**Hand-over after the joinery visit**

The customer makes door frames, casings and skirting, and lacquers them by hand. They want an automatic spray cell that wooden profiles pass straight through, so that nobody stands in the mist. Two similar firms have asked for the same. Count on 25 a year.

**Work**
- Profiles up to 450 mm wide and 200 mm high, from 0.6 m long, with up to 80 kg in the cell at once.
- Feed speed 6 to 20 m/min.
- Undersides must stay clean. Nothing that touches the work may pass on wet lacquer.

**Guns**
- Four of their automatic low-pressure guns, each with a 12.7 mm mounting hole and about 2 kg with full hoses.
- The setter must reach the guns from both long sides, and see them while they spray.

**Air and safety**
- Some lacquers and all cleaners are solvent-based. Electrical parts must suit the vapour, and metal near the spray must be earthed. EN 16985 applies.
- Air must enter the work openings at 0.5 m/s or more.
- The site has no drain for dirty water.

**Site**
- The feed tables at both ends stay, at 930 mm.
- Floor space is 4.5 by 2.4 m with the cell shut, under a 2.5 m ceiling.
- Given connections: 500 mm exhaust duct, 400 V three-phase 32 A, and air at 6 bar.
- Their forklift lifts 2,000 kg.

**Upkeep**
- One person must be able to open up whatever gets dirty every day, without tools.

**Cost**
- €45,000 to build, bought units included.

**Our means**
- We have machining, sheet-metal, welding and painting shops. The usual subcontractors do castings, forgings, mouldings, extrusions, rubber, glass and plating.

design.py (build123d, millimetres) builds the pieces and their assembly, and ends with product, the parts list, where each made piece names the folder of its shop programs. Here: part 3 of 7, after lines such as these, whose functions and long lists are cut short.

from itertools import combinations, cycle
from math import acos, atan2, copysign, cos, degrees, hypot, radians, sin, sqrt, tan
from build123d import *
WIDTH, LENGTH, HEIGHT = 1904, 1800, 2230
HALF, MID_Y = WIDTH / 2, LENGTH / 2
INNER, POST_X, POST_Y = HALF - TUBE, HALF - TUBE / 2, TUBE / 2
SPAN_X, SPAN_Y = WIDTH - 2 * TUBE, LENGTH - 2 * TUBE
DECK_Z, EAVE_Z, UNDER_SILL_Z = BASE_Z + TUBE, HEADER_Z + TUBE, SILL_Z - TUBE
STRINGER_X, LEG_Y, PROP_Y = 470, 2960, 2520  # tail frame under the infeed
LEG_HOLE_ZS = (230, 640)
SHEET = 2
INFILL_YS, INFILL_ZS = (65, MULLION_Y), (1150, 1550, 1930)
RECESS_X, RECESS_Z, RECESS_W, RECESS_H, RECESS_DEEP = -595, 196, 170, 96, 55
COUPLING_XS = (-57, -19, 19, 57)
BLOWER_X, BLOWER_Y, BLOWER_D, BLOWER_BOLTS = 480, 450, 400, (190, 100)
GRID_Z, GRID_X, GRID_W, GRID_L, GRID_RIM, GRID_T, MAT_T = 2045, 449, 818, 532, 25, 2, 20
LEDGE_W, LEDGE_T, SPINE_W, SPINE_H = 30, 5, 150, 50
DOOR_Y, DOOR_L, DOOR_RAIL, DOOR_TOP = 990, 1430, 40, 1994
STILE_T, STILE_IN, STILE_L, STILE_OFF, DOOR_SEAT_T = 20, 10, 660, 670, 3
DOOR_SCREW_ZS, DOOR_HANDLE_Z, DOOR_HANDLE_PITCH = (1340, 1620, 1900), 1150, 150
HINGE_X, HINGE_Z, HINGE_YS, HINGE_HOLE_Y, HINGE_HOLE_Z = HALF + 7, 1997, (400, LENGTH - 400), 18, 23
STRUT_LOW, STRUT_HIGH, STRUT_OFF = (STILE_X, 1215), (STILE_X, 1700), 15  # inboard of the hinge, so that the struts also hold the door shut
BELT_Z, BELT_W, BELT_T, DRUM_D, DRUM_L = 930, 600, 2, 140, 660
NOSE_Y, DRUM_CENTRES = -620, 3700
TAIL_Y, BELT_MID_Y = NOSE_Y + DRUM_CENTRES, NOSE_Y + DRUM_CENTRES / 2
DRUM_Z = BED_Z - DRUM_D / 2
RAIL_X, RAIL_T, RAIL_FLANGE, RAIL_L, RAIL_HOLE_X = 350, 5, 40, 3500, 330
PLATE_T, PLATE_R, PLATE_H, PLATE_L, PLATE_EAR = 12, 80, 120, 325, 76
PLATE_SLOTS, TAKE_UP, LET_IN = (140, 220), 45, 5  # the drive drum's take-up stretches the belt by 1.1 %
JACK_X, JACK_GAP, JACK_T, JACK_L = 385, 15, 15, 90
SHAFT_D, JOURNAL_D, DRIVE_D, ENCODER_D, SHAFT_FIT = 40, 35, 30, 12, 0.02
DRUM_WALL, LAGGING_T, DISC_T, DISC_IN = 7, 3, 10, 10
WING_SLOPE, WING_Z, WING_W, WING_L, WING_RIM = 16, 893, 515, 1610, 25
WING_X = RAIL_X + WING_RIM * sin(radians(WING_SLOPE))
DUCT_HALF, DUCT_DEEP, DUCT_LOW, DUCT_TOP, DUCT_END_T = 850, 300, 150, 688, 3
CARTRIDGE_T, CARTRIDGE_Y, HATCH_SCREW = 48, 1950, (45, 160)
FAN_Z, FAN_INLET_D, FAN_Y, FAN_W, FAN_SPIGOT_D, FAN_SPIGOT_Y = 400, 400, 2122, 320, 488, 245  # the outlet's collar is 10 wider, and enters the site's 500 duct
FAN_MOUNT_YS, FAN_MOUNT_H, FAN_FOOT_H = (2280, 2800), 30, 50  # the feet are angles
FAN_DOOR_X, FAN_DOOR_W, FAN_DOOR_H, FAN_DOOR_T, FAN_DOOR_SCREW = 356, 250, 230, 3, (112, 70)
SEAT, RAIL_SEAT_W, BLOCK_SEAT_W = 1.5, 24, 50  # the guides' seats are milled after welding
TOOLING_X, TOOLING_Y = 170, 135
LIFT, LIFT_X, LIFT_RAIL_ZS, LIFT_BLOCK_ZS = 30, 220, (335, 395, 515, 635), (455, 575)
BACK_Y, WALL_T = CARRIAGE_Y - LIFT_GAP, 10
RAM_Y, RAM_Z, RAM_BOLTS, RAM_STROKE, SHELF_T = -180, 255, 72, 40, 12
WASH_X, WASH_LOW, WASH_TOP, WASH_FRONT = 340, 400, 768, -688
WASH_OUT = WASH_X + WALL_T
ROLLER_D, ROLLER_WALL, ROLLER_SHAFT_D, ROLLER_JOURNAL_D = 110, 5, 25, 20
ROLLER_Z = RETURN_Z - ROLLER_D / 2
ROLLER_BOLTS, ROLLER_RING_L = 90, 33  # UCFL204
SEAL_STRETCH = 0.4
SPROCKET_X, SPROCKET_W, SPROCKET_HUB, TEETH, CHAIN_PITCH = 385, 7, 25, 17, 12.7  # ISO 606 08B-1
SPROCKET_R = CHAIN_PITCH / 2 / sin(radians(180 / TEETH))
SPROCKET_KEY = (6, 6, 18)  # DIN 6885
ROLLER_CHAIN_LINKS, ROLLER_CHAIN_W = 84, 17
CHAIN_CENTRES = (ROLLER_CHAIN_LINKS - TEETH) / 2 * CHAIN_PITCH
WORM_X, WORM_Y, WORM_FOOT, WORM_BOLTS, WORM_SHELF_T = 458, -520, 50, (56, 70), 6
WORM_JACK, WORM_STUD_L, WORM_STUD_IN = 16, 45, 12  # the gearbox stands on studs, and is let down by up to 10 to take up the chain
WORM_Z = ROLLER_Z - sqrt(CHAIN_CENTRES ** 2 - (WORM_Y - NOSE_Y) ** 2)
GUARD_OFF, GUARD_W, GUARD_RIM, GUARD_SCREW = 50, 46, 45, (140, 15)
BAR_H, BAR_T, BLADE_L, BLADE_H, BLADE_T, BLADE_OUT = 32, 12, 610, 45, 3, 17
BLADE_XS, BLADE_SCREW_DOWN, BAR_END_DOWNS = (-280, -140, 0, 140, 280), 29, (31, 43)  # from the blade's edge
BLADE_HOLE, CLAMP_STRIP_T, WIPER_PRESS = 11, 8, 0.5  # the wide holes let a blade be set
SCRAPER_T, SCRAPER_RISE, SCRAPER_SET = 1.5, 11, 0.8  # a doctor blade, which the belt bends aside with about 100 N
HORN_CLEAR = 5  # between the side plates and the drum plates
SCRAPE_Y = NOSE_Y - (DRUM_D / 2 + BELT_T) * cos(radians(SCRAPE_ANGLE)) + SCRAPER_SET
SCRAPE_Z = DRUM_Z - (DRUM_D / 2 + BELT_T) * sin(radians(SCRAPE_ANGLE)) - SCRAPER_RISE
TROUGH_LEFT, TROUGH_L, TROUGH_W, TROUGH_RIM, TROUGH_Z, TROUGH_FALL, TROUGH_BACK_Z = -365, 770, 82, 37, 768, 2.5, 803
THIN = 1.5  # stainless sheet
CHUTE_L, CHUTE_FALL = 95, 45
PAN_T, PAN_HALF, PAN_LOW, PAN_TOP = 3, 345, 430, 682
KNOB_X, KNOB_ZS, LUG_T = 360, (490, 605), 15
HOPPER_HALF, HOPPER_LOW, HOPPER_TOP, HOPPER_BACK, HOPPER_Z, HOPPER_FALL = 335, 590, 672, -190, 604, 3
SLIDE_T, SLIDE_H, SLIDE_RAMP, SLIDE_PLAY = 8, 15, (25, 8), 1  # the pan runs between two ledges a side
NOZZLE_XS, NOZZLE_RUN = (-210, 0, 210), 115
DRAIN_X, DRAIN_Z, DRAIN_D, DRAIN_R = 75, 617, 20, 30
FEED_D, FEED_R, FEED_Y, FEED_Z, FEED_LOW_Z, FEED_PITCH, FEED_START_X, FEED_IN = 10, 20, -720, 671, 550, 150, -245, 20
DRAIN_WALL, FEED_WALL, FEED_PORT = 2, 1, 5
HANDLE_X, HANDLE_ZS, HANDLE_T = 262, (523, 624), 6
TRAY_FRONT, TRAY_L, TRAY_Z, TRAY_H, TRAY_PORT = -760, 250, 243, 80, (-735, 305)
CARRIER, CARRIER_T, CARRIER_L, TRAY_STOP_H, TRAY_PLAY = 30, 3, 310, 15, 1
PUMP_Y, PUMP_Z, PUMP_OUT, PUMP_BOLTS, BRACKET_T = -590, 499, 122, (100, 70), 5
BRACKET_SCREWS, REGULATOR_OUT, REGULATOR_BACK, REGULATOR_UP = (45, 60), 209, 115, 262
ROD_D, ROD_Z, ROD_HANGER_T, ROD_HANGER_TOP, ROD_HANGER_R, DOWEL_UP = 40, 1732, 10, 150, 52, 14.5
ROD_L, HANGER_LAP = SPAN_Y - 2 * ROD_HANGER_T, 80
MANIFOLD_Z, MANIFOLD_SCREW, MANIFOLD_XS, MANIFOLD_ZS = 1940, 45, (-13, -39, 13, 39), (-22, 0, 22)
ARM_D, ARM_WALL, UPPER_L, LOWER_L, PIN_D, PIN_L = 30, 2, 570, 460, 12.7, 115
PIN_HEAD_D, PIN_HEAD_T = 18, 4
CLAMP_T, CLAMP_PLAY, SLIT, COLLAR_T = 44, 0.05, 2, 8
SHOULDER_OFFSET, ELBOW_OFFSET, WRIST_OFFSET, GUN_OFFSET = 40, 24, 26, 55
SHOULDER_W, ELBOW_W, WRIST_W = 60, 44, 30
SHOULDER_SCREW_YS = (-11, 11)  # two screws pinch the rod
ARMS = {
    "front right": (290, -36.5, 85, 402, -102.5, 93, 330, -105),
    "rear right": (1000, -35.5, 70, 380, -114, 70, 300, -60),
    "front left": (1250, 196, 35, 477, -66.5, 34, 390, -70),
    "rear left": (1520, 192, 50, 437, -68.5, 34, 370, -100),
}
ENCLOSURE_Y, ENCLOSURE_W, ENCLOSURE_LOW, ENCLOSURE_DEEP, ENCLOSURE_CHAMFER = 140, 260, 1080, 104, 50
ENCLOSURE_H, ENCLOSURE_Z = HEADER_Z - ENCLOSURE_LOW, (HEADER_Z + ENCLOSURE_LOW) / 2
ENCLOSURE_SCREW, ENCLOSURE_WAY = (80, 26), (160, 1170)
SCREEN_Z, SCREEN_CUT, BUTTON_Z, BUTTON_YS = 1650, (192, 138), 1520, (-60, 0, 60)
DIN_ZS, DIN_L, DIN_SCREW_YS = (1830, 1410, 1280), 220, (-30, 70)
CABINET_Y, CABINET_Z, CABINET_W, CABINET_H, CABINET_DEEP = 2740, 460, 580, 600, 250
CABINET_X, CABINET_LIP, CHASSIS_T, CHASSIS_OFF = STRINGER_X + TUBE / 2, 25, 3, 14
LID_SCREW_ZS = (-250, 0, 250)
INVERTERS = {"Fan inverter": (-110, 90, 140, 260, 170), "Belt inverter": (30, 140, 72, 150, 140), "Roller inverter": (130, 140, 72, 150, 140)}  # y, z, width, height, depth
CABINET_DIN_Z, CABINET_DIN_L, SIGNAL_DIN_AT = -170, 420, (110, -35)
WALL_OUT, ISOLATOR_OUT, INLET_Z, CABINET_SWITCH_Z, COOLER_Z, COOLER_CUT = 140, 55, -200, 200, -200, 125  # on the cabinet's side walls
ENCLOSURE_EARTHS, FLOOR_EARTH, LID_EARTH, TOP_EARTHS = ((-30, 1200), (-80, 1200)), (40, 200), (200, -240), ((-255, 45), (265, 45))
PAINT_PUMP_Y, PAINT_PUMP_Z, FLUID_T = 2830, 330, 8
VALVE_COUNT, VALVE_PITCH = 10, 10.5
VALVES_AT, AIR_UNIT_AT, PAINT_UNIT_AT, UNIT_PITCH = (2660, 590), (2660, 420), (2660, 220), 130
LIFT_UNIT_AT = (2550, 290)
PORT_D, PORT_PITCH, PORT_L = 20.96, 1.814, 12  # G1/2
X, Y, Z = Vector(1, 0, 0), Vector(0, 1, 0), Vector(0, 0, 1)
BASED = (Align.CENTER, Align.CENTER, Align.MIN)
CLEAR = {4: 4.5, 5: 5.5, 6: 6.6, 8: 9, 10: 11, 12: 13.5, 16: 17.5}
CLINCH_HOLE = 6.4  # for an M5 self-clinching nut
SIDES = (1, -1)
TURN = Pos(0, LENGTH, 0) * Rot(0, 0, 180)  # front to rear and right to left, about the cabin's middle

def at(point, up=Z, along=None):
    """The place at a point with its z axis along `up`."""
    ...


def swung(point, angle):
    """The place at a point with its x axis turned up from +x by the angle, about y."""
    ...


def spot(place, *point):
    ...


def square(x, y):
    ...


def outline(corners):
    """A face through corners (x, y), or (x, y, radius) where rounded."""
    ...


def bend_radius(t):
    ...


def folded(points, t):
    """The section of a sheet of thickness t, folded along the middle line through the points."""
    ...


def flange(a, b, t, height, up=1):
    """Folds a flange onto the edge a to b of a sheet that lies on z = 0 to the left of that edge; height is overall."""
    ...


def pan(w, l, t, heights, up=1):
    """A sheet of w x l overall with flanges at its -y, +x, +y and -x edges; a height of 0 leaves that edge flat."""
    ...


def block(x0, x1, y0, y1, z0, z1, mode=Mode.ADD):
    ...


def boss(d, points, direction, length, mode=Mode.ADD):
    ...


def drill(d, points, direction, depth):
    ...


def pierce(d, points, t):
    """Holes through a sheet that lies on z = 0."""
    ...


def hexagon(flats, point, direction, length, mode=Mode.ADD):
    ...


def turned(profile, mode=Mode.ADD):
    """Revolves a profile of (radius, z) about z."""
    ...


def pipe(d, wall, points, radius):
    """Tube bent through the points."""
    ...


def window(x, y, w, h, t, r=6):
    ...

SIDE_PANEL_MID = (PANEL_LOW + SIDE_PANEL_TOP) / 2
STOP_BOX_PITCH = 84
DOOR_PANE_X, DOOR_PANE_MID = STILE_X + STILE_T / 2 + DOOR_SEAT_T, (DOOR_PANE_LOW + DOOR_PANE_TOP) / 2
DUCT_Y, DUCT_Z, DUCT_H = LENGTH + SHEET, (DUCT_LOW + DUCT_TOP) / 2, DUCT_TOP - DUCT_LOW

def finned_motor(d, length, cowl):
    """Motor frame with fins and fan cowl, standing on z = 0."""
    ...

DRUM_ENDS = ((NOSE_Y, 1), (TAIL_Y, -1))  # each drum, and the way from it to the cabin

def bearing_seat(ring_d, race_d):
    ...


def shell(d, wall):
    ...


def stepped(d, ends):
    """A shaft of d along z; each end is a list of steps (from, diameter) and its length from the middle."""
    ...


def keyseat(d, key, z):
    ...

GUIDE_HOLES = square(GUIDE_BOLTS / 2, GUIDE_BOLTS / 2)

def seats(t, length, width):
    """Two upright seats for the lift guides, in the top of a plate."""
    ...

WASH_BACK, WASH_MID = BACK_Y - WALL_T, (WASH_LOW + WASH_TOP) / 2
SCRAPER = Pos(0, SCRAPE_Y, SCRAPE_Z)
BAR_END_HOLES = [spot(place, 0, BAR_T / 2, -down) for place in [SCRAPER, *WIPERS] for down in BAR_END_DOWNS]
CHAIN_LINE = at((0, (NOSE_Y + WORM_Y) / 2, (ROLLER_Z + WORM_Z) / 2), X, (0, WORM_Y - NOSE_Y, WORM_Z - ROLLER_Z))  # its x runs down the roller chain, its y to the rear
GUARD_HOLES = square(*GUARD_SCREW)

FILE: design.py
LOBE = (-600, -440, TRAY_Z - CARRIER_T)


def make_wash_back(milled=True):
    with BuildPart() as plate:
        Box(2 * WASH_OUT, WASH_TOP - WASH_LOW, WALL_T, align=BASED)
        pierce(CLEAR[6], square(TOOLING_X, TOOLING_Y), WALL_T)
        if milled:
            seats(WALL_T, WASH_TOP - WASH_LOW, BLOCK_SEAT_W)
            pierce(CLEAR[6], [(s * LIFT_X + x, z - WASH_MID + y) for s in SIDES for z in LIFT_BLOCK_ZS for x, y in GUIDE_HOLES], WALL_T)
    return plate.part


def wash_side():
    """A side plate about the wash roller's axis, x along the belt."""
    horn, horn_top, slot = SCRAPE_Y - 1, SCRAPE_Z - BLADE_OUT - 4, ROLLER_SHAFT_D / 2 + 1.5
    front, rear, low = LOBE
    reach, slope = PLATE_R + HORN_CLEAR, radians(40)  # the horn's back is a tangent to a circle round the drum plate
    back = lambda z: NOSE_Y - (reach - (DRUM_Z - z) * cos(slope)) / sin(slope)
    corners = [(WASH_BACK, WASH_LOW), (WASH_BACK, WASH_TOP), (NOSE_Y + slot, WASH_TOP, 4), (NOSE_Y + slot, ROLLER_Z - slot, slot - 1), (NOSE_Y - slot, ROLLER_Z - slot, slot - 1),
               (NOSE_Y - slot, WASH_TOP, 4), (back(WASH_TOP), WASH_TOP, 4), (back(horn_top), horn_top, 4), (horn, horn_top, 2), (horn, PAN_TOP + 14), (WASH_FRONT, PAN_TOP), (WASH_FRONT, PAN_LOW),
               (front, WASH_LOW, 20), (front, low, 6), (rear, low, 6), (rear + 40, WASH_LOW, 20)]
    extrude(outline([(c[0] - NOSE_Y, c[1] - ROLLER_Z, *c[2:]) for c in corners]), WALL_T, dir=Z)
    pierce(10, [(s * ROLLER_BOLTS / 2, 0) for s in SIDES], WALL_T)
    pierce(CLEAR[6], [(p.Y - NOSE_Y, p.Z - ROLLER_Z) for p in BAR_END_HOLES], WALL_T)


def make_right_wash_side():
    with BuildPart() as plate:
        wash_side()
        pierce(6, [(p.Y - NOSE_Y, p.Z - ROLLER_Z) for p in (spot(CHAIN_LINE, x, y, 0) for x, y in GUARD_HOLES)], WALL_T)
    return plate.part


def make_left_wash_side():
    with BuildPart() as plate:
        wash_side()
        pierce(8, [(PUMP_Y + s * BRACKET_SCREWS[0] - NOSE_Y, PUMP_Z + BRACKET_SCREWS[1] - ROLLER_Z) for s in SIDES], WALL_T)
    return plate.part


def make_ram_lug():
    with BuildPart() as plate:
        root = BACK_Y - RAM_Y + 6
        extrude(outline([(-45, root), (-25, -22, 10), (25, -22, 10), (45, root)]), SHELF_T, dir=Z)
        pierce(CLEAR[12], [(0, 0)], SHELF_T)
    return plate.part


def make_knob_lug():
    with BuildPart() as plate:
        root = WASH_OUT - KNOB_X
        extrude(outline([(root, -16), (13, -16, 6), (13, 16, 6), (root, 16)]), LUG_T, dir=Z)
        pierce(8, [(0, 0)], LUG_T)
    return plate.part


def make_pan_ledge():  # with a ramp at each end of its running edge
    with BuildPart() as bar:
        end, (run, fall) = (HOPPER_BACK - WASH_FRONT) / 2 - 10, SLIDE_RAMP
        half = [(end - run, 0), (end, -fall), (end, -SLIDE_H)]
        extrude(outline(half + [(-x, y) for x, y in half[::-1]]), SLIDE_T / 2, both=True)
    return bar.part


def make_tray_stop():
    with BuildPart() as plate:
        block(CARRIER_T, CARRIER, 0, TRAY_STOP_H, -CARRIER_T / 2, CARRIER_T / 2)
    return plate.part


def make_tray_carrier():
    with BuildPart() as angle:
        t, w = CARRIER_T, CARRIER
        extrude(outline([(0, 0), (w, 0), (w, t), (t, t), (t, w), (0, w)]), CARRIER_L, dir=Z)
    return angle.part


def make_trolley_handle():
    with BuildPart() as plate:
        extrude(outline([(0, 0, 8), (0, 90, 8), (-60, 90, 30), (-205, 55, 12), (-205, -55, 10), (-180, -55, 10), (-175, 0, 12)]), HANDLE_T, dir=Z)
    return plate.part


WORM_HOLES = square(WORM_BOLTS[0] / 2, WORM_BOLTS[1] / 2)


def make_motor_shelf():
    with BuildPart() as plate:
        root = WASH_OUT - WORM_X
        extrude(outline([(root, -60), (44, -60, 8), (44, 60, 8), (root, 70)]), WORM_SHELF_T, dir=Z)
        pierce(CLEAR[6], WORM_HOLES, WORM_SHELF_T)
    return plate.part


def make_roller_shell():
    with BuildPart() as tube:
        shell(ROLLER_D, ROLLER_WALL)
    return tube.part


def make_roller_disc():
    with BuildPart() as plate:
        Cylinder(ROLLER_D / 2 - ROLLER_WALL - 0.2, DISC_T, align=BASED)
        pierce(ROLLER_SHAFT_D + 0.4, [(0, 0)], DISC_T)
    return plate.part


SPROCKET_KEY_X = SPROCKET_X + SPROCKET_HUB / 2 + 1
ROLLER_ENDS = [([(WASH_OUT, ROLLER_JOURNAL_D - SHAFT_FIT)], end) for end in (SPROCKET_X, SPROCKET_X + SPROCKET_HUB + 2)]


def make_roller_shaft():
    with BuildPart() as shaft:
        stepped(ROLLER_SHAFT_D, ROLLER_ENDS)
        keyseat(ROLLER_JOURNAL_D, SPROCKET_KEY, SPROCKET_KEY_X)
    return shaft.part


def shaft_seal():
    with BuildPart() as seal:
        r = ROLLER_SHAFT_D / 2
        turned([(r - SEAL_STRETCH, 0), (r + 4, 0), (r + 4, 4), (r + 1.5, 4), (r + 5, 6.9), (r + 4, 6.9), (r - SEAL_STRETCH, 4.5)])
    return seal.part


def roller_bearing():  # UCFL204
    with BuildPart() as housing:
        with BuildSketch():
            Circle(30)
            with GridLocations(ROLLER_BOLTS, 1, 2, 1):
                Circle(11.5)
            x = ROLLER_BOLTS / 2
            Polygon((12.3, 27.3), (-12.3, 27.3), (-x - 4.7, 10.4), (-x - 4.7, -10.4), (-12.3, -27.3), (12.3, -27.3), (x + 4.7, -10.4), (x + 4.7, 10.4), align=None)
        extrude(amount=11)
        turned([(0, 11), (29, 11), (27, 24), (0, 24)])
        bearing_seat(32, 42)
        pierce(12, [(s * ROLLER_BOLTS / 2, 0) for s in SIDES], 11)
    return housing.part


def sprocket():
    with BuildPart() as wheel:
        with BuildSketch():
            Circle(SPROCKET_R + 2.5)
            with PolarLocations(SPROCKET_R, TEETH):
                Circle(4.4, mode=Mode.SUBTRACT)
        extrude(amount=SPROCKET_W)
        Cylinder(20, SPROCKET_HUB, align=BASED)
        pierce(ROLLER_JOURNAL_D, [(0, 0)], SPROCKET_HUB)
        block(0, ROLLER_JOURNAL_D / 2 + 2.8, -SPROCKET_KEY[0] / 2, SPROCKET_KEY[0] / 2, 0, SPROCKET_HUB, Mode.SUBTRACT)
        drill(6, [(0, 0, 17)], -X, 20)
    return wheel.part


def roller_chain():
    """A channel of link plates that lies over the teeth"""
    with BuildPart() as chain:
        for r0, r1, half, mode in ((SPROCKET_R - 5.5, SPROCKET_R + 5.5, ROLLER_CHAIN_W / 2, Mode.ADD), (SPROCKET_R - 6, SPROCKET_R + 2.5, SPROCKET_W / 2 + 0.3, Mode.SUBTRACT)):
            with BuildSketch():
                SlotCenterToCenter(CHAIN_CENTRES, 2 * r1)
                SlotCenterToCenter(CHAIN_CENTRES, 2 * r0, mode=Mode.SUBTRACT)
            extrude(amount=half, both=True, mode=mode)
        with Locations(*[(k * 2 * CHAIN_PITCH, s * (SPROCKET_R + 4), 0) for k in range(-7, 8) for s in SIDES]):
            Box(15, 4, SPROCKET_W + 0.6, mode=Mode.SUBTRACT)
    return chain.part


def chain_guard(side):
    """One half of the roller chain's guard. The motor shelf closes its lower end, and its rim clears the roller's bearing."""
    shaft, back, lean = CHAIN_CENTRES / 2, 2 * SHEET, (WORM_Y - NOSE_Y) / (ROLLER_Z - WORM_Z)
    top, low, edge = back - shaft - GUARD_W, shaft + WORM_FOOT + WORM_JACK - 3, side * (GUARD_W - back)
    corners = [(top, side * 0.5), (top, edge), (low + edge * lean, edge), (low, side * 0.5)]
    extrude(outline(corners), SHEET, dir=Z)
    for ends, height in ((corners[:2], GUARD_RIM - 10), (corners[1:3], GUARD_RIM)):
        flange(*ends[::-side], SHEET, height, -1)
    block(top, 32 - shaft, edge, side * GUARD_W, SHEET - GUARD_RIM, SHEET - GUARD_RIM + 17, Mode.SUBTRACT)
    pierce(46, [(s * shaft, 0) for s in SIDES], SHEET)
    pierce(CLEAR[6], GUARD_HOLES, SHEET)


def make_rear_chain_guard():
    with BuildPart() as guard:
        chain_guard(1)
    return guard.part


def make_front_chain_guard():
    with BuildPart() as guard:
        chain_guard(-1)
    return guard.part


WORM_OFFSET, WORM_NECK = 40, 97


def worm_gearbox():
    """Size 040 worm reducer about its output axis x, with the motor flange on top."""
    with BuildPart() as case:
        block(-36, 36, -50, 70, -WORM_FOOT, 55)
        fillet(case.edges().filter_by(Axis.X), 8)
        for z in (-36, -18, 0, 18):
            block(-27, 27, -50, -45, z, z + 14, Mode.SUBTRACT)
        boss(60, [(0, WORM_OFFSET, 55)], Z, 30)
        boss(108, [(0, WORM_OFFSET, 85)], Z, WORM_NECK - 85)
        drill(25.1, [(-36, 0, 0)], X, 60)
        drill(50.1, [(-14.05, 0, 0)], X, 28.1)
        drill(6, [(x, y, -WORM_FOOT) for x, y in WORM_HOLES], Z, 14)
    return case.part


def worm_output():
    with BuildPart() as shaft:
        shoulder = SPROCKET_X + SPROCKET_W - WORM_X
        boss(25, [(shoulder, 0, 0)], X, 23 - shoulder)
        boss(50, [(-14, 0, 0)], X, 28)
        boss(ROLLER_JOURNAL_D - SHAFT_FIT, [(shoulder, 0, 0)], -X, SPROCKET_HUB)
        block(shoulder - 22, shoulder - 4, -3, 3, -ROLLER_JOURNAL_D / 2 - 2.5, 0)
    return shaft.part


def roller_motor():
    with BuildPart() as motor:
        finned_motor(108, 178, 75)
        block(-35, 35, 40, 85, 60, 135)
    return motor.part


def make_blade_bar():
    with BuildPart() as bar:
        block(-WASH_X, WASH_X, 0, BAR_T, -BLADE_OUT - BAR_H, -BLADE_OUT)
        drill(6, [(x, 0, -BLADE_SCREW_DOWN) for x in BLADE_XS], Y, BAR_T)
        for s in SIDES:
            drill(6, [(s * WASH_X, BAR_T / 2, -down) for down in BAR_END_DOWNS], X * -s, 17)
    return bar.part


SCRAPER_SECTION = [(0, SCRAPER_RISE), (-0.3, SCRAPER_RISE), (-SCRAPER_T, SCRAPER_RISE + 0.3 - SCRAPER_T), (-SCRAPER_T, -BLADE_H), (0, -BLADE_H)]


def make_scraper_blade():
    with BuildPart() as blade:
        extrude(Plane.YZ * outline(SCRAPER_SECTION), BLADE_L / 2, both=True)
        drill(BLADE_HOLE, [(x, 0, -BLADE_SCREW_DOWN) for x in BLADE_XS], -Y, SCRAPER_T)
    return blade.part


def make_wiper_blade():
    with BuildPart() as blade:
        block(-BLADE_L / 2, BLADE_L / 2, -BLADE_T, 0, -BLADE_H, WIPER_PRESS)
        drill(BLADE_HOLE, [(x, 0, -BLADE_SCREW_DOWN) for x in BLADE_XS], -Y, BLADE_T)
    return blade.part


def make_clamp_strip():
    with BuildPart() as strip:
        block(-BLADE_L / 2, BLADE_L / 2, -CLAMP_STRIP_T, 0, -BLADE_SCREW_DOWN - 10, -BLADE_SCREW_DOWN + 10)
        drill(CLEAR[6], [(x, 0, -BLADE_SCREW_DOWN) for x in BLADE_XS], -Y, CLAMP_STRIP_T)
    return strip.part


TROUGH = swung((TROUGH_LEFT, SCRAPE_Y - SCRAPER_T, TROUGH_Z), -TROUGH_FALL)  # rear lower corner of its high end

def make_trough():
    with BuildPart() as trough:
        t, level = THIN / 2, TROUGH.inverse()
        extrude(Plane.YZ * folded([(-t, 90), (-t, t), (t - TROUGH_W, t), (t - TROUGH_W, TROUGH_RIM)], THIN), TROUGH_L, dir=X)
        split(bisect_by=Plane(level * Pos(0, 0, TROUGH_BACK_Z)), keep=Keep.BOTTOM)
        drill(CLEAR[6], [spot(level * SCRAPER, x, -SCRAPER_T, -BLADE_SCREW_DOWN) for x in BLADE_XS], -Y, THIN)
    return trough.part


def make_trough_end():
    with BuildPart() as plate:
        extrude(outline([(0, 0, 2 * THIN), (-TROUGH_W, 0, 2 * THIN), (-TROUGH_W, TROUGH_RIM), (0, TROUGH_RIM - 2)]), THIN, dir=Z)
    return plate.part


def make_chute():
    with BuildPart() as chute:
        t = THIN / 2
        extrude(Plane.YZ * folded([(t, TROUGH_RIM), (t, t), (-t - TROUGH_W, t), (-t - TROUGH_W, TROUGH_RIM)], THIN), CHUTE_L, dir=X)
        ear = outline([(1, 2 * THIN + 1), (1, TROUGH_RIM), (-20, TROUGH_RIM, 4), (-32, 16, 4)])
        for y in (THIN, -TROUGH_W):
            extrude(Plane.XZ.offset(-y) * ear, THIN, dir=-Y)
    return chute.part


PAN_MID = (PAN_LOW + PAN_TOP) / 2
FEED_XS = (-FEED_PITCH, 0, FEED_PITCH)


def make_pan_front():
    with BuildPart() as plate:
        with BuildSketch():
            RectangleRounded(2 * PAN_HALF, PAN_TOP - PAN_LOW, 5)
            with Locations((0, sum(KNOB_ZS) / 2 - PAN_MID)):
                RectangleRounded(2 * KNOB_X + 28, KNOB_ZS[1] - KNOB_ZS[0] + 40, 10)
        extrude(amount=PAN_T)
        pierce(CLEAR[8], [(s * KNOB_X, z - PAN_MID) for s in SIDES for z in KNOB_ZS], PAN_T)
        pierce(CLEAR[6], [(s * HANDLE_X, z - PAN_MID) for s in SIDES for z in HANDLE_ZS], PAN_T)
        pierce(DRAIN_D + 0.3, [(s * DRAIN_X, DRAIN_Z - PAN_MID) for s in SIDES], PAN_T)
        pierce(FEED_D + 0.3, [(x, FEED_LOW_Z - PAN_MID) for x in FEED_XS], PAN_T)
    return plate.part


HOPPER_L = HOPPER_BACK - WASH_FRONT
HOPPER = Pos(0, WASH_FRONT + 0.04, HOPPER_Z) * Rot(HOPPER_FALL, 0, 0)  # middle of the floor's low edge


def make_hopper_floor():
    with BuildPart() as sheet:
        extrude(Plane.YZ * folded([(0, 0), (HOPPER_L - 4, 0), (HOPPER_L - 4, 40)], THIN), HOPPER_HALF, both=True)
        drill(12.5, [(x, NOZZLE_RUN, -THIN / 2) for x in NOZZLE_XS], Z, THIN)
    return sheet.part


def make_hopper_cheek():
    with BuildPart() as sheet:
        extrude(outline([(0, 0), (HOPPER_L, 0, 5), (HOPPER_L, HOPPER_TOP - HOPPER_LOW, 5), (0, HOPPER_TOP - HOPPER_LOW)]), SHEET, dir=Z)
    return sheet.part


def nozzle():
    with BuildPart() as jet:
        hexagon(17, (0, 0, 0), Z, 8)
        turned([(0, 18), (4, 18), (6, 14), (6, -12), (4, -12), (4, -20), (0, -20)])
        drill(4, [(0, 0, -20)], Z, 34)
        block(-6, 6, -0.5, 0.5, 13, 18, Mode.SUBTRACT)
    return jet.part


DRAIN_PATH = [(0, 0, 0), (0, -2 * DRAIN_R, 0), (0, -2 * DRAIN_R, -2 * DRAIN_R)]
FEED_OUT, FEED_DROP = WASH_FRONT + FEED_IN - FEED_Y, FEED_Z - FEED_LOW_Z
FEED_PATH = [(FEED_START_X, 0, 0), (FEED_PITCH, 0, 0), (FEED_PITCH, 0, -FEED_DROP), (FEED_PITCH, FEED_OUT, -FEED_DROP)]
DROP_PATH = [(0, 0, -FEED_D / 2 - 0.5), (0, 0, -FEED_DROP), (0, FEED_OUT, -FEED_DROP)]


def make_drain_elbow():
    with BuildPart() as tube:
        pipe(DRAIN_D, DRAIN_WALL, DRAIN_PATH, DRAIN_R)
    return tube.part


def make_feed_pipe():
    with BuildPart() as tube:
        pipe(FEED_D, FEED_WALL, FEED_PATH, FEED_R)
        drill(FEED_PORT, [(x, 0, 0) for x in FEED_XS[:2]], -Z, FEED_D)
    return tube.part


def make_drop_pipe():
    with BuildPart() as tube:
        pipe(FEED_D, FEED_WALL, DROP_PATH, FEED_R)
    return tube.part


def pipe_tee():
    with BuildPart() as tee:
        boss(15, [(-20, 0, 0)], X, 40)
        boss(14, [(0, 0, 0)], -Z, 24)
        drill(FEED_D + 0.05, [(-20, 0, 0)], X, 40)
        drill(FEED_D + 0.05, [(0, 0, -3)], -Z, 22)
    return tee.part


def pipe_gland():
    with BuildPart() as gland:
        hexagon(19, (0, 0, 0), Z, 6)
        Cylinder(8, 8.5, align=BASED)
        pierce(FEED_D + 0.05, [(0, 0)], 8.5)
    return gland.part


def handle_foot(height, latch=False):
    with BuildPart() as foot:
        block(-16, 16, -12, height - 12, 0, 26)
        fillet(foot.edges().filter_by(Axis.Z), 5)
        pierce(6, [(0, 0)], 14)
        if latch:
            drill(16, [(0, 6, 26)], -Z, 2)
            boss(12, [(0, 6, 24)], Z, 2)
    return foot.part


def handle_grip():
    with BuildPart() as grip:
        block(-14, 14, 11, HANDLE_ZS[1] - HANDLE_ZS[0] - 48, 16, 25)
        fillet(grip.edges().filter_by(Axis.Y), 3)
    return grip.part


def make_tray_wrap():
    with BuildPart() as sheet:
        pan(2 * HOPPER_HALF - 2 * SHEET, TRAY_L, SHEET, [TRAY_H, 0, TRAY_H, 0])
    return sheet.part


def tray_cheek():
    extrude(outline([(0, 0, 2 * SHEET), (TRAY_L, 0, 2 * SHEET), (TRAY_L, TRAY_H), (0, TRAY_H)]), SHEET, dir=Z)


def make_right_tray_cheek():
    with BuildPart() as sheet:
        tray_cheek()
    return sheet.part


def make_left_tray_cheek():
    with BuildPart() as sheet:
        tray_cheek()
        pierce(16.5, [(TRAY_PORT[0] - TRAY_FRONT, TRAY_PORT[1] - TRAY_Z)], SHEET)
    return sheet.part


def suction_fitting():
    with BuildPart() as fitting:
        hexagon(21, (0, 0, 0), Z, 10)
        turned([(0, 40), (10, 40), (10, 22), (7, 22), (7, 10), (8, 10), (8, -14), (6, -14), (6, -22), (0, -22)])
        drill(9, [(0, 0, -22)], Z, 62)
    return fitting.part


# ---- Diaphragm pump with its air regulator; the bracket's origin lies on the wall that carries it, under the pump

PUMP_HOLES = [(x - PUMP_OUT, y) for x, y in square(PUMP_BOLTS[0] / 2, PUMP_BOLTS[1] / 2)]
REGULATOR_HOLES = [(s * 34 - REGULATOR_OUT, REGULATOR_UP) for s in SIDES]
PUMP_AXIS = 130


def make_pump_bracket():
    with BuildPart() as bracket:
        t, back = BRACKET_T, BRACKET_T + bend_radius(BRACKET_T)
        out, front, rear = -REGULATOR_OUT - 50, -62, REGULATOR_BACK + t - back
        block(out, -back, front, rear, 0, t)
        flange((-back, front), (-back, rear), t, BRACKET_SCREWS[1] + t + 25)
        flange((out + 100, rear), (out, rear), t, REGULATOR_UP + t + 20)
        flange((out, front), (-back, front), t, 30, -1)
        drill(CLEAR[8], [(0, s * BRACKET_SCREWS[0], BRACKET_SCREWS[1] + t) for s in SIDES], -X, t)
        drill(5, [(x, REGULATOR_BACK, z + t) for x, z in REGULATOR_HOLES], Y, t)
        pierce(CLEAR[6], PUMP_HOLES, t)
        pierce(36, [(-PUMP_OUT, 0)], t)  # suction hose
    return bracket.part


def diaphragm_pump():
    with BuildPart() as pump:
        boss(104, [(-36, 0, PUMP_AXIS)], X, 72)
        block(-28, 28, -62, 0, PUMP_AXIS - 38, PUMP_AXIS + 38)
        boss(16, [(0, 48, PUMP_AXIS)], Y, 14)
        for s in SIDES:
            boss(122, [(s * 36, 0, PUMP_AXIS)], X * s, 18)
            boss(84, [(s * 54, 0, PUMP_AXIS)], X * s, 9)
            boss(30, [(s * 50, 0, 10)], Z, 2 * PUMP_AXIS - 40)
            block(s * 38, s * 62, -45, 45, 0, 12)
            with Locations(at((s * 54, 0, PUMP_AXIS), X * s)), PolarLocations(52, 6):
                Cylinder(5, 6, align=BASED)
        for z in (30, 2 * PUMP_AXIS - 45):
            boss(28, [(-66, 0, z)], X, 132)
        boss(22, [(0, 0, 2 * PUMP_AXIS - 45)], -Y, 30)
        boss(30, [(0, 0, 0)], Z, 30)
        pierce(PORT_D, [(0, 0)], PORT_L + 3)
        pierce(6, square(PUMP_BOLTS[0] / 2, PUMP_BOLTS[1] / 2), 12)
    return pump.part


BALL_Z, TAIL_OUT = -42, 45


def change_over_valve():
    """It hangs in the paint pump's inlet; suction hoses of 19 bore lead from its tails straight down into the site's paint and solvent pails."""
    with BuildPart() as valve:
        boss(PORT_D, [(0, 0, 0)], Z, PORT_L)
        hexagon(27, (0, 0, 0), -Z, 20)
        block(-22, 22, -22, 22, BALL_Z - 22, BALL_Z + 22)
        boss(28, [(0, -TAIL_OUT - 13, BALL_Z)], Y, 2 * TAIL_OUT + 26)
        tails = [(0, s * TAIL_OUT, BALL_Z) for s in SIDES]
        boss(20, tails, -Z, 55)
        drill(15, tails, -Z, 55)
        drill(15, [(0, -TAIL_OUT - 7, BALL_Z)], Y, 2 * TAIL_OUT + 14)
        drill(15, [(0, 0, BALL_Z)], Z, PORT_L - BALL_Z)
        drill(30.1, [(-13.05, 0, BALL_Z)], X, 26.1)
        drill(10.1, [(0, 0, BALL_Z)], -X, 22)
    return valve.part


def change_over_handle():
    """Butterfly handle, stem and L-ported plug, turned to the paint."""
    with BuildPart() as plug:
        boss(30, [(-13, 0, BALL_Z)], X, 26)
        boss(10, [(0, 0, BALL_Z)], -X, 26)
        boss(18, [(-24, 0, BALL_Z)], -X, 12)
        block(-40, -28, -30, 30, BALL_Z - 3, BALL_Z + 3)
        drill(15, [(0, 7, BALL_Z)], -Y, 25)
        drill(14, [(0, 0, BALL_Z)], Z, 16)
    return plug.part


def regulator_body():
    """Filter regulator, its back on y = 0."""
    with BuildPart() as body:
        block(-25, 25, -50, 0, -24, 24)
        block(-44, 44, -3, 0, -12, 12)
        boss(38, [(0, -25, -24)], -Z, 70)
        boss(14, [(-34, -30, 16)], X, 68)
        boss(38, [(0, -50, -6)], -Y, 14)
        drill(CLEAR[5], [(x + REGULATOR_OUT, 0, 0) for x, _ in REGULATOR_HOLES], -Y, 3)
    return body.part


def regulator_knob():
    with BuildPart() as knob:
        turned([(0, 0), (27, 0), (27, 12), (20, 16), (19, 68), (16, 71), (0, 71)])
    return knob.part


# ======== Roof rod and gun arms

def make_roof_rod():  # sawn to suit the welded frame
    with BuildPart() as rod:
        Cylinder(ROD_D / 2, ROD_L)
        for s in SIDES:
            drill(12, [(0, 0, s * ROD_L / 2)], Z * -s, 28)
            drill(6, [(0, DOWEL_UP, s * ROD_L / 2)], Z * -s, 14)
    return rod.part


def arm_tube(length):
    Cylinder(ARM_D / 2, length, align=BASED)
    pierce(ARM_D - 2 * ARM_WALL, [(0, 0)], length)


def make_upper_tube():
    with BuildPart() as tube:
        arm_tube(UPPER_L)
    return tube.part


def make_lower_tube():
    with BuildPart() as tube:
        arm_tube(LOWER_L)
    return tube.part


def lead_in(d, mouth, outward):
    with Locations(at(mouth, -outward)):
        Cone(d / 2 + 0.6, d / 2 - 0.4, 1, align=BASED, mode=Mode.SUBTRACT)


def pinches(d, offset, screw):
    """Heights of a cross clamp's two pinch screws, and of its two ends."""
    low, high = -d / 2 - screw / 2 - 3, offset + ARM_D / 2 + screw / 2 + 3
    return low, high, low - screw - 1, high + screw + 1


def cross_clamp(d, offset, width, screw, rows=(0,)):
    """A block with a bore of d along y and the tube's bore along x above it; each is slit and has a pinch screw, the lower one at each y of the rows."""
    low, high, bottom, top = pinches(d, offset, screw)
    block(-width / 2, width / 2, -CLAMP_T / 2, CLAMP_T / 2, bottom, top)
    drill(d + CLAMP_PLAY, [(0, -CLAMP_T / 2, 0)], Y, CLAMP_T)
    drill(ARM_D + CLAMP_PLAY, [(-width / 2, 0, offset)], X, width)
    block(-SLIT / 2, SLIT / 2, -CLAMP_T / 2, CLAMP_T / 2, bottom, 0, Mode.SUBTRACT)
    block(-width / 2, width / 2, -SLIT / 2, SLIT / 2, offset, top, Mode.SUBTRACT)
    lead_in(d, (0, CLAMP_T / 2, 0), Y)
    lead_in(ARM_D, (width / 2, 0, offset), X)
    drill(screw, [(0, y, low) for y in rows], -X, width / 2)
    drill(CLEAR[screw], [(0, y, low) for y in rows], X, width / 2)
    drill(screw, [(0, 0, high)], -Y, CLAMP_T / 2)
    drill(CLEAR[screw], [(0, 0, high)], Y, CLAMP_T / 2)


SHOULDER_CLAMP, WRIST_CLAMP = (ROD_D, SHOULDER_OFFSET, SHOULDER_W, 8, SHOULDER_SCREW_YS), (PIN_D, WRIST_OFFSET, WRIST_W, 6)
ELBOW_ENDS, ELBOW_HOLE = (-14, ELBOW_OFFSET + ARM_D / 2 + 7), 10.2


def make_shoulder_clamp():
    with BuildPart() as clamp:
        cross_clamp(*SHOULDER_CLAMP)
    return clamp.part


def make_gun_clamp():
    with BuildPart() as clamp:
        cross_clamp(*WRIST_CLAMP)
    return clamp.part


def make_elbow_clamp():
    """Two of these lie face to face; one bolt along y is their pivot and pinches both."""
    with BuildPart() as clamp:
        block(-ELBOW_W / 2, ELBOW_W / 2, -CLAMP_T / 2, CLAMP_T / 2, *ELBOW_ENDS)
        drill(ARM_D + CLAMP_PLAY, [(-ELBOW_W / 2, 0, ELBOW_OFFSET)], X, ELBOW_W)
        block(-ELBOW_W / 2, ELBOW_W / 2, -SLIT / 2, SLIT / 2, ELBOW_ENDS[0], ELBOW_OFFSET, Mode.SUBTRACT)
        lead_in(ARM_D, (ELBOW_W / 2, 0, ELBOW_OFFSET), X)
        drill(ELBOW_HOLE, [(0, -CLAMP_T / 2, 0)], Y, CLAMP_T)
    return clamp.part


def make_gun_pin():
    with BuildPart() as pin:
        r = PIN_D / 2
        turned([(0, 0), (PIN_HEAD_D / 2 - 0.5, 0), (PIN_HEAD_D / 2, 0.5), (PIN_HEAD_D / 2, PIN_HEAD_T), (r, PIN_HEAD_T), (r, PIN_L - 1), (r - 1, PIN_L), (0, PIN_L)])
    return pin.part


def collar():
    with BuildPart() as ring:
        Cylinder(ARM_D / 2 + 5, COLLAR_T, align=BASED)
        pierce(ARM_D, [(0, 0)], COLLAR_T)
        drill(5, [(0, 0, COLLAR_T / 2)], Y, ARM_D)
    return ring.part


GUN_PORTS = [(-24, y, 44) for y in (-14, 0, 14)]  # paint, atomising air, trigger air


def spray_gun():
    """Automatic low-pressure gun, spraying along x, with its 12.7 mounting hole along y at the origin."""
    with BuildPart() as gun:
        block(-22, 48, -22, 22, -16, 36)
        fillet(gun.edges().filter_by(Axis.X), 4)
        for start, d, length in ((48, 30, 22), (70, 40, 20), (90, 28, 6), (96, 7, 4), (-22, 38, -22), (-44, 24, -20)):
            boss(d, [(start, 0, 16)], X if length > 0 else -X, abs(length))
        for s in SIDES:
            block(96, 110, s * 8, s * 14, 11, 21)
            boss(14, [(30, s * 22, 22)], Y * s, 10)
        for x, y, z in GUN_PORTS:
            boss(11, [(x + 20, y, 36)], Z, 14)
            boss(10, [(x, y, z)], X, 20)
        lug = GUN_OFFSET - CLAMP_T / 2 - 0.1
        boss(22, [(0, -lug, 0)], Y, 2 * lug)
        drill(PIN_D + CLAMP_PLAY, [(0, -lug, 0)], Y, 2 * lug)
        drill(6, [(0, 0, 0)], -Z, 16)
    return gun.part


def gun_manifold():
    """Shares paint and air among the guns; its back lies on y = 0."""
    with BuildPart() as manifold:
        block(-56, 56, -40, 0, -36, 30)
        block(-56, 56, -8, 0, 30, 50)
        boss(11, [(x, -40, z) for x in MANIFOLD_XS for z in MANIFOLD_ZS], -Y, 10)
        boss(15, [(-56, -22, z) for z in MANIFOLD_ZS], -X, 10)
        drill(CLEAR[8], [(s * MANIFOLD_SCREW, 0, 40) for s in SIDES], -Y, 8)
    return manifold.part


class Arm:
    """The places of one arm's pieces."""

    def __init__(self, y, upper, stub, reach, lower, top, wrist, gun):
        self.y, self.stub, self.reach, self.top, self.drop = y, stub, reach, top, wrist
        self.shoulder = swung((0, y, ROD_Z), upper)
        self.upper = self.shoulder * at((-stub, 0, SHOULDER_OFFSET), X)
        self.slider = self.shoulder * Pos(reach, 0, SHOULDER_OFFSET - ELBOW_OFFSET)
        self.elbow = swung(spot(self.slider, 0, -CLAMP_T, 0), lower)
        self.lower = self.elbow * at((-top, 0, ELBOW_OFFSET), X)
        inward = 0 if abs(upper) < 90 else 180  # the gun sits on the side of its tube that is nearer the belt's middle
        self.wrist = swung(spot(self.lower, 0, 0, top + wrist), lower + inward) * Pos(0, 0, -WRIST_OFFSET)
        self.gun = swung(spot(self.wrist, 0, -GUN_OFFSET, 0), gun) * Rot(0 if inward else 180, 0, 0)


arms = {name: Arm(*sizes) for name, sizes in ARMS.items()}


# ======== Controls: the enclosure at the operator's post, the power cabinet and the fluid panel beside the infeed

def enclosure_edge(inset):
    """Corners (out from the post, height from the middle) of the enclosure's side, inset from its outside."""
    h, c = ENCLOSURE_H / 2 - inset, inset * tan(radians(22.5))
    half = [(ENCLOSURE_DEEP - ENCLOSURE_CHAMFER - c, h), (ENCLOSURE_DEEP - inset, ENCLOSURE_H / 2 - ENCLOSURE_CHAMFER - c)]
    return [(2 * SHEET + 0.5, h), *half, *[(x, -z) for x, z in half[::-1]], (2 * SHEET + 0.5, -h)]


ENCLOSURE_LID_HOLES = [(s * ENCLOSURE_SCREW[0], e) for s in SIDES for e in SIDES]


def make_enclosure():
    with BuildPart() as body:
        w, h = ENCLOSURE_W / 2, ENCLOSURE_H / 2 - SHEET
        pan(ENCLOSURE_W, 2 * h, SHEET, [42, 10, 42, 10])
        edge = enclosure_edge(SHEET)
        wall = outline([edge[0], *[(*c, SHEET) for c in edge[1:-1]], edge[-1]])
        for s in SIDES:
            extrude(Plane((s * w, 0, 0), x_dir=Z, z_dir=-X) * wall, SHEET, dir=X * -s)
        for x, e in ENCLOSURE_LID_HOLES:
            drill(CLINCH_HOLE, [(x, e * h, ENCLOSURE_SCREW[1])], Y * -e, SHEET)
        pierce(5, [(ENCLOSURE_EARTHS[0][0], ENCLOSURE_EARTHS[0][1] - ENCLOSURE_Z)], SHEET)
        pierce(CLEAR[5], [(y - ENCLOSURE_Y, z - ENCLOSURE_Z) for y in INFILL_YS for z in INFILL_ZS], SHEET)
        pierce(CLINCH_HOLE, [(y, z - ENCLOSURE_Z) for y in DIN_SCREW_YS for z in DIN_ZS], SHEET)
        pierce(28, [(ENCLOSURE_WAY[0] - ENCLOSURE_Y, ENCLOSURE_WAY[1] - ENCLOSURE_Z)], SHEET)
    return body.part


def make_enclosure_lid():
    with BuildPart() as lid:
        edge = enclosure_edge(SHEET / 2)
        edge = [(0, edge[0][1]), *edge[1:-1], (0, edge[-1][1])]
        extrude(Plane((0, 0, 0), x_dir=Z, z_dir=-X) * folded(edge, SHEET), ENCLOSURE_W / 2, both=True)
        for x, e in ENCLOSURE_LID_HOLES:
            drill(CLEAR[5], [(x, e * ENCLOSURE_H / 2, ENCLOSURE_SCREW[1])], Y * -e, SHEET)
        w, h, z = *SCREEN_CUT, SCREEN_Z - ENCLOSURE_Z
        block(-w / 2, w / 2, z - h / 2, z + h / 2, ENCLOSURE_DEEP - SHEET, ENCLOSURE_DEEP, Mode.SUBTRACT)
        drill(22.5, [(y, BUTTON_Z - ENCLOSURE_Z, ENCLOSURE_DEEP) for y in BUTTON_YS], -Z, SHEET)
        drill(5, [(ENCLOSURE_EARTHS[1][0], ENCLOSURE_EARTHS[1][1] - ENCLOSURE_Z, ENCLOSURE_DEEP)], -Z, SHEET)
    return lid.part


def touch_screen():
    with BuildPart() as screen:
        w, h = SCREEN_CUT
        with BuildSketch():
            RectangleRounded(w + 12, h + 12, 5)
        extrude(amount=5)
        block(-78, 78, -45, 45, 4.5, 5, Mode.SUBTRACT)
        block(0.5 - w / 2, w / 2 - 0.5, 0.5 - h / 2, h / 2 - 0.5, -34, 0)
        for s in SIDES:
            block(-20, 20, s * (h / 2 - 1), s * (h / 2 + 0.5), -SHEET - 4, -SHEET)
    return screen.part


def push_button():
    with BuildPart() as button:
        turned([(0, 6), (11, 6), (11, 7), (14.5, 7), (14.5, 0), (11.1, 0), (11.1, -SHEET), (11.75, -SHEET), (11.1, -SHEET - 4), (11.1, -40), (0, -40)])
    return button.part


def din_rail(length, holes):  # EN 60715 TH 35 x 7.5
    with BuildPart() as rail:
        half = [(13.5, 0), (13.5, 6.5), (17.5, 6.5), (17.5, 7.5), (12.5, 7.5), (12.5, 1)]
        extrude(Plane.YZ * outline(half + [(-y, z) for y, z in half[::-1]]), length / 2, both=True)
        pierce(CLEAR[5], [(x, 0) for x in holes], 1)
    return rail.part


def din_unit(w, h, depth, poles):
    """A unit that clips on a DIN rail, with a row of terminals at top and bottom."""
    with BuildPart() as unit:
        half = [(17.55, 7.5), (17.55, 6.45), (17, 6.45), (18, 4), (h / 2, 4), (h / 2, 0.7 * depth), (h / 4, 0.7 * depth), (h / 4, depth)]
        extrude(Plane.YZ * outline(half + [(-y, z) for y, z in half[::-1]]), w / 2 - 0.2, both=True)
        with Locations((0, 0, 0.7 * depth)), GridLocations(w / poles, 0.75 * h, poles, 2):
            Cylinder(min(2.5, 0.35 * w / poles), 8, mode=Mode.SUBTRACT)
    return unit.part


# rail, place along it, width, height, depth, poles
DIN_UNITS = {
    "PLC": (0, 0, 150, 100, 82, 14), "Safety relay": (1, 40, 23, 100, 92, 4), "Control terminals": (2, -10, 170, 56, 48, 32),
    "Power supply": (3, -82, 50, 110, 92, 4), "Fan contactor": (3, -34, 45, 80, 86, 4), "Switch amplifier": (3, 2, 23, 100, 92, 4), "Signal terminals": (3, 62, 94, 90, 60, 18),
    "Breakers": (4, -125, 126, 86, 76, 7), "Contactor pair": (4, -10, 92, 80, 94, 8), "Power terminals": (4, 115, 140, 60, 52, 20), "Thermistor relay": (4, 197, 23, 86, 92, 4),
}
CABINET_HOLES = [(y - CABINET_Y, z - CABINET_Z) for y in (PROP_Y, LEG_Y) for z in LEG_HOLE_ZS]
CABINET_LID_HOLES = [(s * (CABINET_W / 2 - 14), z) for s in SIDES for z in LID_SCREW_ZS]
CABINET_DIN_SCREWS = (-160, 160)
SWITCH_HOLES = [(0, s * STOP_BOX_PITCH / 2) for s in SIDES]
WALL_PLACES = ((INLET_Z, WALL_OUT), (CABINET_SWITCH_Z, ISOLATOR_OUT), (CABINET_SWITCH_Z, WALL_OUT))  # mains inlet, main switch and stop button
ENTRY_Y, ENTRY_OUT, ENTRY_L = -20, 100, 380  # cable entry strip on the cabinet's top
ENTRY_HOLES = [(-154 + 22 * k, d) for k, d in enumerate((14, 7, 5, 10, 14, 8, 5, 5, 10, 7, 5, 7, 8, 5, 10))]


def make_cabinet():
    with BuildPart() as body:
        x, t = (CABINET_W - SHEET) / 2, SHEET / 2
        half = [(x, t), (x, CABINET_DEEP - t), (x - CABINET_LIP, CABINET_DEEP - t)]
        extrude(Plane.XZ * folded([(-a, b) for a, b in half[::-1]] + half, SHEET), CABINET_H / 2 - SHEET, both=True)
        pierce(CLEAR[8], CABINET_HOLES, SHEET)
        drill(CLINCH_HOLE, [(y, z, CABINET_DEEP) for y, z in CABINET_LID_HOLES], -Z, SHEET)
        for (z, out), d, screws in zip(WALL_PLACES, (50, 40, 12), (square(32, 32), SWITCH_HOLES, SWITCH_HOLES)):
            drill(d, [(CABINET_W / 2, z, out)], -X, SHEET)
            drill(CLINCH_HOLE, [(CABINET_W / 2, z + up, out + aside) for aside, up in screws], -X, SHEET)
        with Locations((-x, COOLER_Z, WALL_OUT)):
            Box(SHEET, COOLER_CUT, COOLER_CUT, mode=Mode.SUBTRACT)
    return body.part


def cabinet_plate():
    extrude(outline([(-CABINET_W / 2, 0, 4), (CABINET_W / 2, 0, 4), (CABINET_W / 2, CABINET_DEEP, 4), (-CABINET_W / 2, CABINET_DEEP, 4)]), SHEET, dir=Z)


def make_cabinet_floor():
    with BuildPart() as plate:
        cabinet_plate()
        pierce(5, [FLOOR_EARTH], SHEET)
    return plate.part


def make_cabinet_top():
    with BuildPart() as plate:
        cabinet_plate()
        window(ENTRY_Y, ENTRY_OUT, ENTRY_L - 50, 26, SHEET)
        pierce(CLINCH_HOLE, [(ENTRY_Y + s * (ENTRY_L / 2 - 10), ENTRY_OUT) for s in SIDES], SHEET)
        pierce(5, TOP_EARTHS, SHEET)
    return plate.part


def cable_entry():
    with BuildPart() as strip:
        Box(ENTRY_L, 44, 12, align=BASED)
        pierce(CLEAR[5], [(s * (ENTRY_L / 2 - 10), 0) for s in SIDES], 12)
        for x, d in ENTRY_HOLES:
            pierce(d + 0.5, [(x, 0)], 12)
    return strip.part


def make_cabinet_lid():
    with BuildPart() as lid:
        with BuildSketch():
            RectangleRounded(CABINET_W, CABINET_H, 4)
            with Locations((0, 235)), GridLocations(90, 14, 5, 6):  # the filter fan's air leaves here
                Rectangle(76, 6, mode=Mode.SUBTRACT)
        extrude(amount=SHEET)
        pierce(CLEAR[5], CABINET_LID_HOLES, SHEET)
        pierce(5, [LID_EARTH], SHEET)
    return lid.part


def filter_fan():
    """It snaps into a wall that lies under z = 0, and blows inward."""
    with BuildPart() as fan:
        half = COOLER_CUT / 2
        with BuildSketch():
            RectangleRounded(COOLER_CUT + 25, COOLER_CUT + 25, 5)
        extrude(amount=8)
        with Locations((0, 0, 8)), GridLocations(1, 12, 1, 10):
            Box(COOLER_CUT - 10, 6, 10, mode=Mode.SUBTRACT)
        block(0.5 - half, half - 0.5, 0.5 - half, half - 0.5, -55, 0)
        for s in SIDES:
            block(-20, 20, s * (half - 1), s * (half + 0.5), -SHEET - 4, -SHEET)
    return fan.part


def inverter_holes(y, z, w, h, depth):
    return [(y, z + s * (h / 2 + 9)) for s in SIDES]


def make_chassis_plate():
    with BuildPart() as plate:
        with BuildSketch():
            RectangleRounded(CABINET_W - 2 * CABINET_LIP - 20, CABINET_H - 50, 5)
        extrude(amount=CHASSIS_T)
        pierce(CLEAR[8], CABINET_HOLES, CHASSIS_T)
        pierce(CLINCH_HOLE, [p for sizes in INVERTERS.values() for p in inverter_holes(*sizes)] + [(y, CABINET_DIN_Z) for y in CABINET_DIN_SCREWS], CHASSIS_T)
        pierce(CLINCH_HOLE, [(SIGNAL_DIN_AT[0] + y, SIGNAL_DIN_AT[1]) for y in DIN_SCREW_YS], CHASSIS_T)
    return plate.part


def inverter(y, z, w, h, depth):
    with BuildPart() as drive:
        Box(w, h, depth, align=BASED)
        block(-w / 2, w / 2, -h / 2 - 18, h / 2 + 18, 0, 2)
        with Locations((0, 0, 24)), GridLocations(9, 1, int(w / 9) - 1, 1):
            Box(5, h, 36, mode=Mode.SUBTRACT)
        block(-25, 25, h / 2 - 70, h / 2 - 15, depth, depth + 3)
        pierce(CLEAR[5], inverter_holes(0, 0, w, h, depth), 2)
    return drive.part


def switch_box():
    block(-33, 33, -33, 33, 0, 45)
    block(-12, 12, -STOP_BOX_PITCH / 2 - 8, STOP_BOX_PITCH / 2 + 8, 0, 3)
    pierce(CLEAR[5], SWITCH_HOLES, 3)


def stop_box():
    with BuildPart() as box:
        switch_box()
    return box.part


def stop_button():
    with BuildPart() as button:
        turned([(0, 45), (12, 45), (12, 56), (20, 56), (20, 63), (14, 68), (0, 69)])
    return button.part


def isolator():
    with BuildPart() as switch:
        switch_box()
        boss(52, [(0, 0, 45)], Z, 6)
        block(-6, 6, -26, 26, 51, 70)
    return switch.part


def flow_switch():
    """It reads the drop from the duct under it to the fan's throat: 420 Pa at full flow, none with blocked filters."""
    with BuildPart() as switch:
        switch_box()
        boss(6, [(0, 0, 0)], -Z, 12)
        boss(6, [(33, 0, 25)], X, 8)
    return switch.part


def mains_inlet():  # IEC 60309, 32 A, 3P+N+E
    with BuildPart() as inlet:
        Box(80, 80, 5, align=BASED)
        turned([(0, -22), (24, -22), (24, 0), (33, 0), (33, 50), (29, 50), (29, 8), (0, 8)])
        with Locations((0, 0, 8)), PolarLocations(15, 5):
            Cylinder(3, 36, align=BASED)
        pierce(CLEAR[5], square(32, 32), 5)
    return inlet.part


FLUID_X = -CABINET_X - FLUID_T
UNIT_HOLES = [(y + s * UNIT_PITCH / 2, z) for y, z in (VALVES_AT, PAINT_UNIT_AT) for s in SIDES]
UNIT_HOLES += [(y, z + s * UNIT_PITCH / 2) for y, z in (AIR_UNIT_AT, LIFT_UNIT_AT) for s in SIDES]
PAINT_PUMP_HOLES = [(PAINT_PUMP_Y + s * BRACKET_SCREWS[0], PAINT_PUMP_Z + BRACKET_SCREWS[1]) for s in SIDES]


def make_fluid_panel():
    with BuildPart() as panel:
        with BuildSketch(), Locations((0, -25)):
            RectangleRounded(LEG_Y - PROP_Y + 70, LEG_HOLE_ZS[1] - LEG_HOLE_ZS[0] + 80, 8)
        extrude(amount=FLUID_T)
        pierce(CLEAR[8], CABINET_HOLES, FLUID_T)
        pierce(6, [(y - CABINET_Y, z - CABINET_Z) for y, z in UNIT_HOLES], FLUID_T)
        pierce(8, [(y - CABINET_Y, z - CABINET_Z) for y, z in PAINT_PUMP_HOLES], FLUID_T)
    return panel.part


def unit_base(turn=0):
    with Locations(Rot(0, 0, turn)):
        Box(UNIT_PITCH + 18, 28, 3, align=BASED)
    pierce(CLEAR[6], [[*Vector(s * UNIT_PITCH / 2, 0).rotate(Axis.Z, turn)][:2] for s in SIDES], 3)


def valve_island():
    with BuildPart() as island:
        unit_base()
        block(-56, 56, -40, 40, 0, 34)
        with Locations((0, 0, 34)), GridLocations(VALVE_PITCH, 1, VALVE_COUNT, 1):
            Box(10, 74, 30, align=BASED)
    return island.part


AIR_OUTLET = (56, 0, 27)


def air_unit():
    with BuildPart() as unit:
        unit_base(90)
        block(-56, 56, -24, 24, 0, 54)
        boss(42, [(x, -24, 28) for x in (-30, 30)], -Y, 55)
        boss(36, [(x, 24, 28) for x in (-30, 30)], Y, 45)
        boss(40, [(x, 0, 54) for x in (-32, 32)], Z, 14)
        boss(16, [(0, -12, 54)], Z, 40)  # the site's air hose, 13 bore, goes on here
        drill(12, [(0, -12, 94)], -Z, 40)
        boss(14, [(0, 13, 54)], Z, 12)
        drill(PORT_D, [AIR_OUTLET], -X, PORT_L + 3)
    return unit.part


def atomising_valve():
    """Regulator, gauge and solenoid valve; it screws into the service unit at x = 0."""
    with BuildPart() as unit:
        boss(PORT_D, [(0, 0, 0)], -X, PORT_L)
        hexagon(27, (0, 0, 0), X, 8)
        block(8, 68, -20, 20, -17, 17)
        boss(28, [(24, -20, 0)], -Y, 32)
        boss(32, [(24, 0, 17)], Z, 12)
        block(12, 36, 20, 50, -14, 14)
        boss(22, [(55, 20, 0)], Y, 14)
    return unit.part


def lift_regulator():
    with BuildPart() as unit:
        unit_base()
        block(-22, 22, -34, 34, 0, 30)
        boss(34, [(0, 0, 30)], Z, 36)
        boss(32, [(-40, 0, 12)], Z, 14)
        block(-30, 0, -8, 8, 3, 14)
        boss(11, [(0, s * 28, 30) for s in SIDES], Z, 10)
    return unit.part


def paint_unit():
    with BuildPart() as unit:
        unit_base()
        block(-56, 56, -18, 18, 0, 50)
        boss(44, [(-28, -50, 27)], Y, 100)
        boss(52, [(28, 0, 50)], Z, 16)
        boss(22, [(28, 0, 66)], Z, 26)
        boss(12, [(28, -18, 25)], -Y, 30)  # the return hose to the site's pail goes on here
    return unit.part


# ======== Places of the sub-assemblies

def front(x, y, z):
    """A sheet's place, its thickness toward the outfeed."""
    return at((x, y, z), -Y, X)


def beside(x, y, z):
    """A sheet's place, its x along the belt and its thickness toward +x."""
    return at((x, y, z), X, Y)


def both_ends(places):
    return [*places, *[TURN * p for p in places]]


def both_sides(x, y, z):
    """Right, and left turned about its own upright axis."""
    return [Pos(s * x, y, z) * Rot(0, 0, 90 - 90 * s) for s in SIDES]


def on(places, holes, z=0, up=Z):
    """Places of screws at the holes (x, y) of each of the places."""
    return [p * at((x, y, z), up) for p in places for x, y in holes]


FEET = [(s * POST_X, y) for y in (POST_Y, LENGTH - POST_Y) for s in SIDES] + [(s * STRINGER_X, LEG_Y) for s in SIDES]
SIDE_PANELS = both_ends([beside(HALF, MID_Y, SIDE_PANEL_MID)])
ROOF_SHEETS = both_ends([Pos(0, 0, HEIGHT - SHEET)])
BLOWERS = [p * Pos(s * BLOWER_X, BLOWER_Y, 0) for p in ROOF_SHEETS for s in SIDES]
GRIDS = [Pos(s * GRID_X, MID_Y + k * GRID_L, GRID_Z) for s in SIDES for k in (-1, 0, 1)]
END_LEDGES = [at((0, MID_Y - e * SPAN_Y / 2, GRID_Z - LEDGE_T * (e > 0)), Z * e, X) for e in SIDES]
BEZEL = front(RECESS_X, -SHEET, RECESS_Z)
COUPLINGS = [front(RECESS_X + x, RECESS_DEEP, RECESS_Z) for x in COUPLING_XS]
DOOR_PANES = [at((s * DOOR_PANE_X, DOOR_Y, DOOR_PANE_MID), X * s, Y * s) for s in SIDES]
DOOR_PANE_HOLES = [(s * STILE_OFF, z - DOOR_PANE_MID) for s in SIDES for z in DOOR_SCREW_ZS]
DOOR_HANDLE_HOLES = [(s * DOOR_HANDLE_PITCH / 2, DOOR_HANDLE_Z - DOOR_PANE_MID) for s in SIDES]
HINGES = [Pos(s * HINGE_X, y, HINGE_Z) * Rot(0, 0, 90 - 90 * s) for s in SIDES for y in HINGE_YS]
STRUTS = [(s, e, DOOR_Y + e * (STILE_OFF + DOOR_RAIL / 2 + STRUT_OFF)) for s in SIDES for e in SIDES]  # side, end, y
WINGS = both_ends([swung((WING_X, MID_Y, WING_Z), WING_SLOPE) * Pos(WING_W / 2, 0, 0)])
HATCHES = [at((s * (DUCT_HALF + DUCT_END_T), CARTRIDGE_Y, DUCT_Z), X * s, Y) for s in SIDES]
FAN_MOTOR = at((0, FAN_Y + FAN_W + 10, FAN_Z), Y, -X)
FAN_DOOR = beside(FAN_DOOR_X, FAN_Y + FAN_W / 2, FAN_Z)
FAN_MOUNTS = [Pos(s * STRINGER_X, y, DECK_Z) for s in SIDES for y in FAN_MOUNT_YS]
NOSE, TAIL, ROLLER = beside(0, NOSE_Y, DRUM_Z), beside(0, TAIL_Y, DRUM_Z), beside(0, NOSE_Y, ROLLER_Z)
DISC_ZS = (DRUM_L / 2 - DISC_IN - DISC_T, DISC_IN - DRUM_L / 2)
DRUM_PLATES = [at((s * RAIL_X, y, DRUM_Z), X * s, Y * e) for y, e in DRUM_ENDS for s in SIDES]
DRUM_BEARINGS = [p * Pos(0, 0, PLATE_T) for p in DRUM_PLATES]

PLATE_SLOT_HOLES = [(u, 0) for u in PLATE_SLOTS]
DRUM_GUARD = at((0, TAIL_Y, DRUM_Z), -X, -Y)
JACKS = [at((s * JACK_X, y + e * PLATE_L, DRUM_Z), Y * e, X * s) for y, e in DRUM_ENDS for s in SIDES]
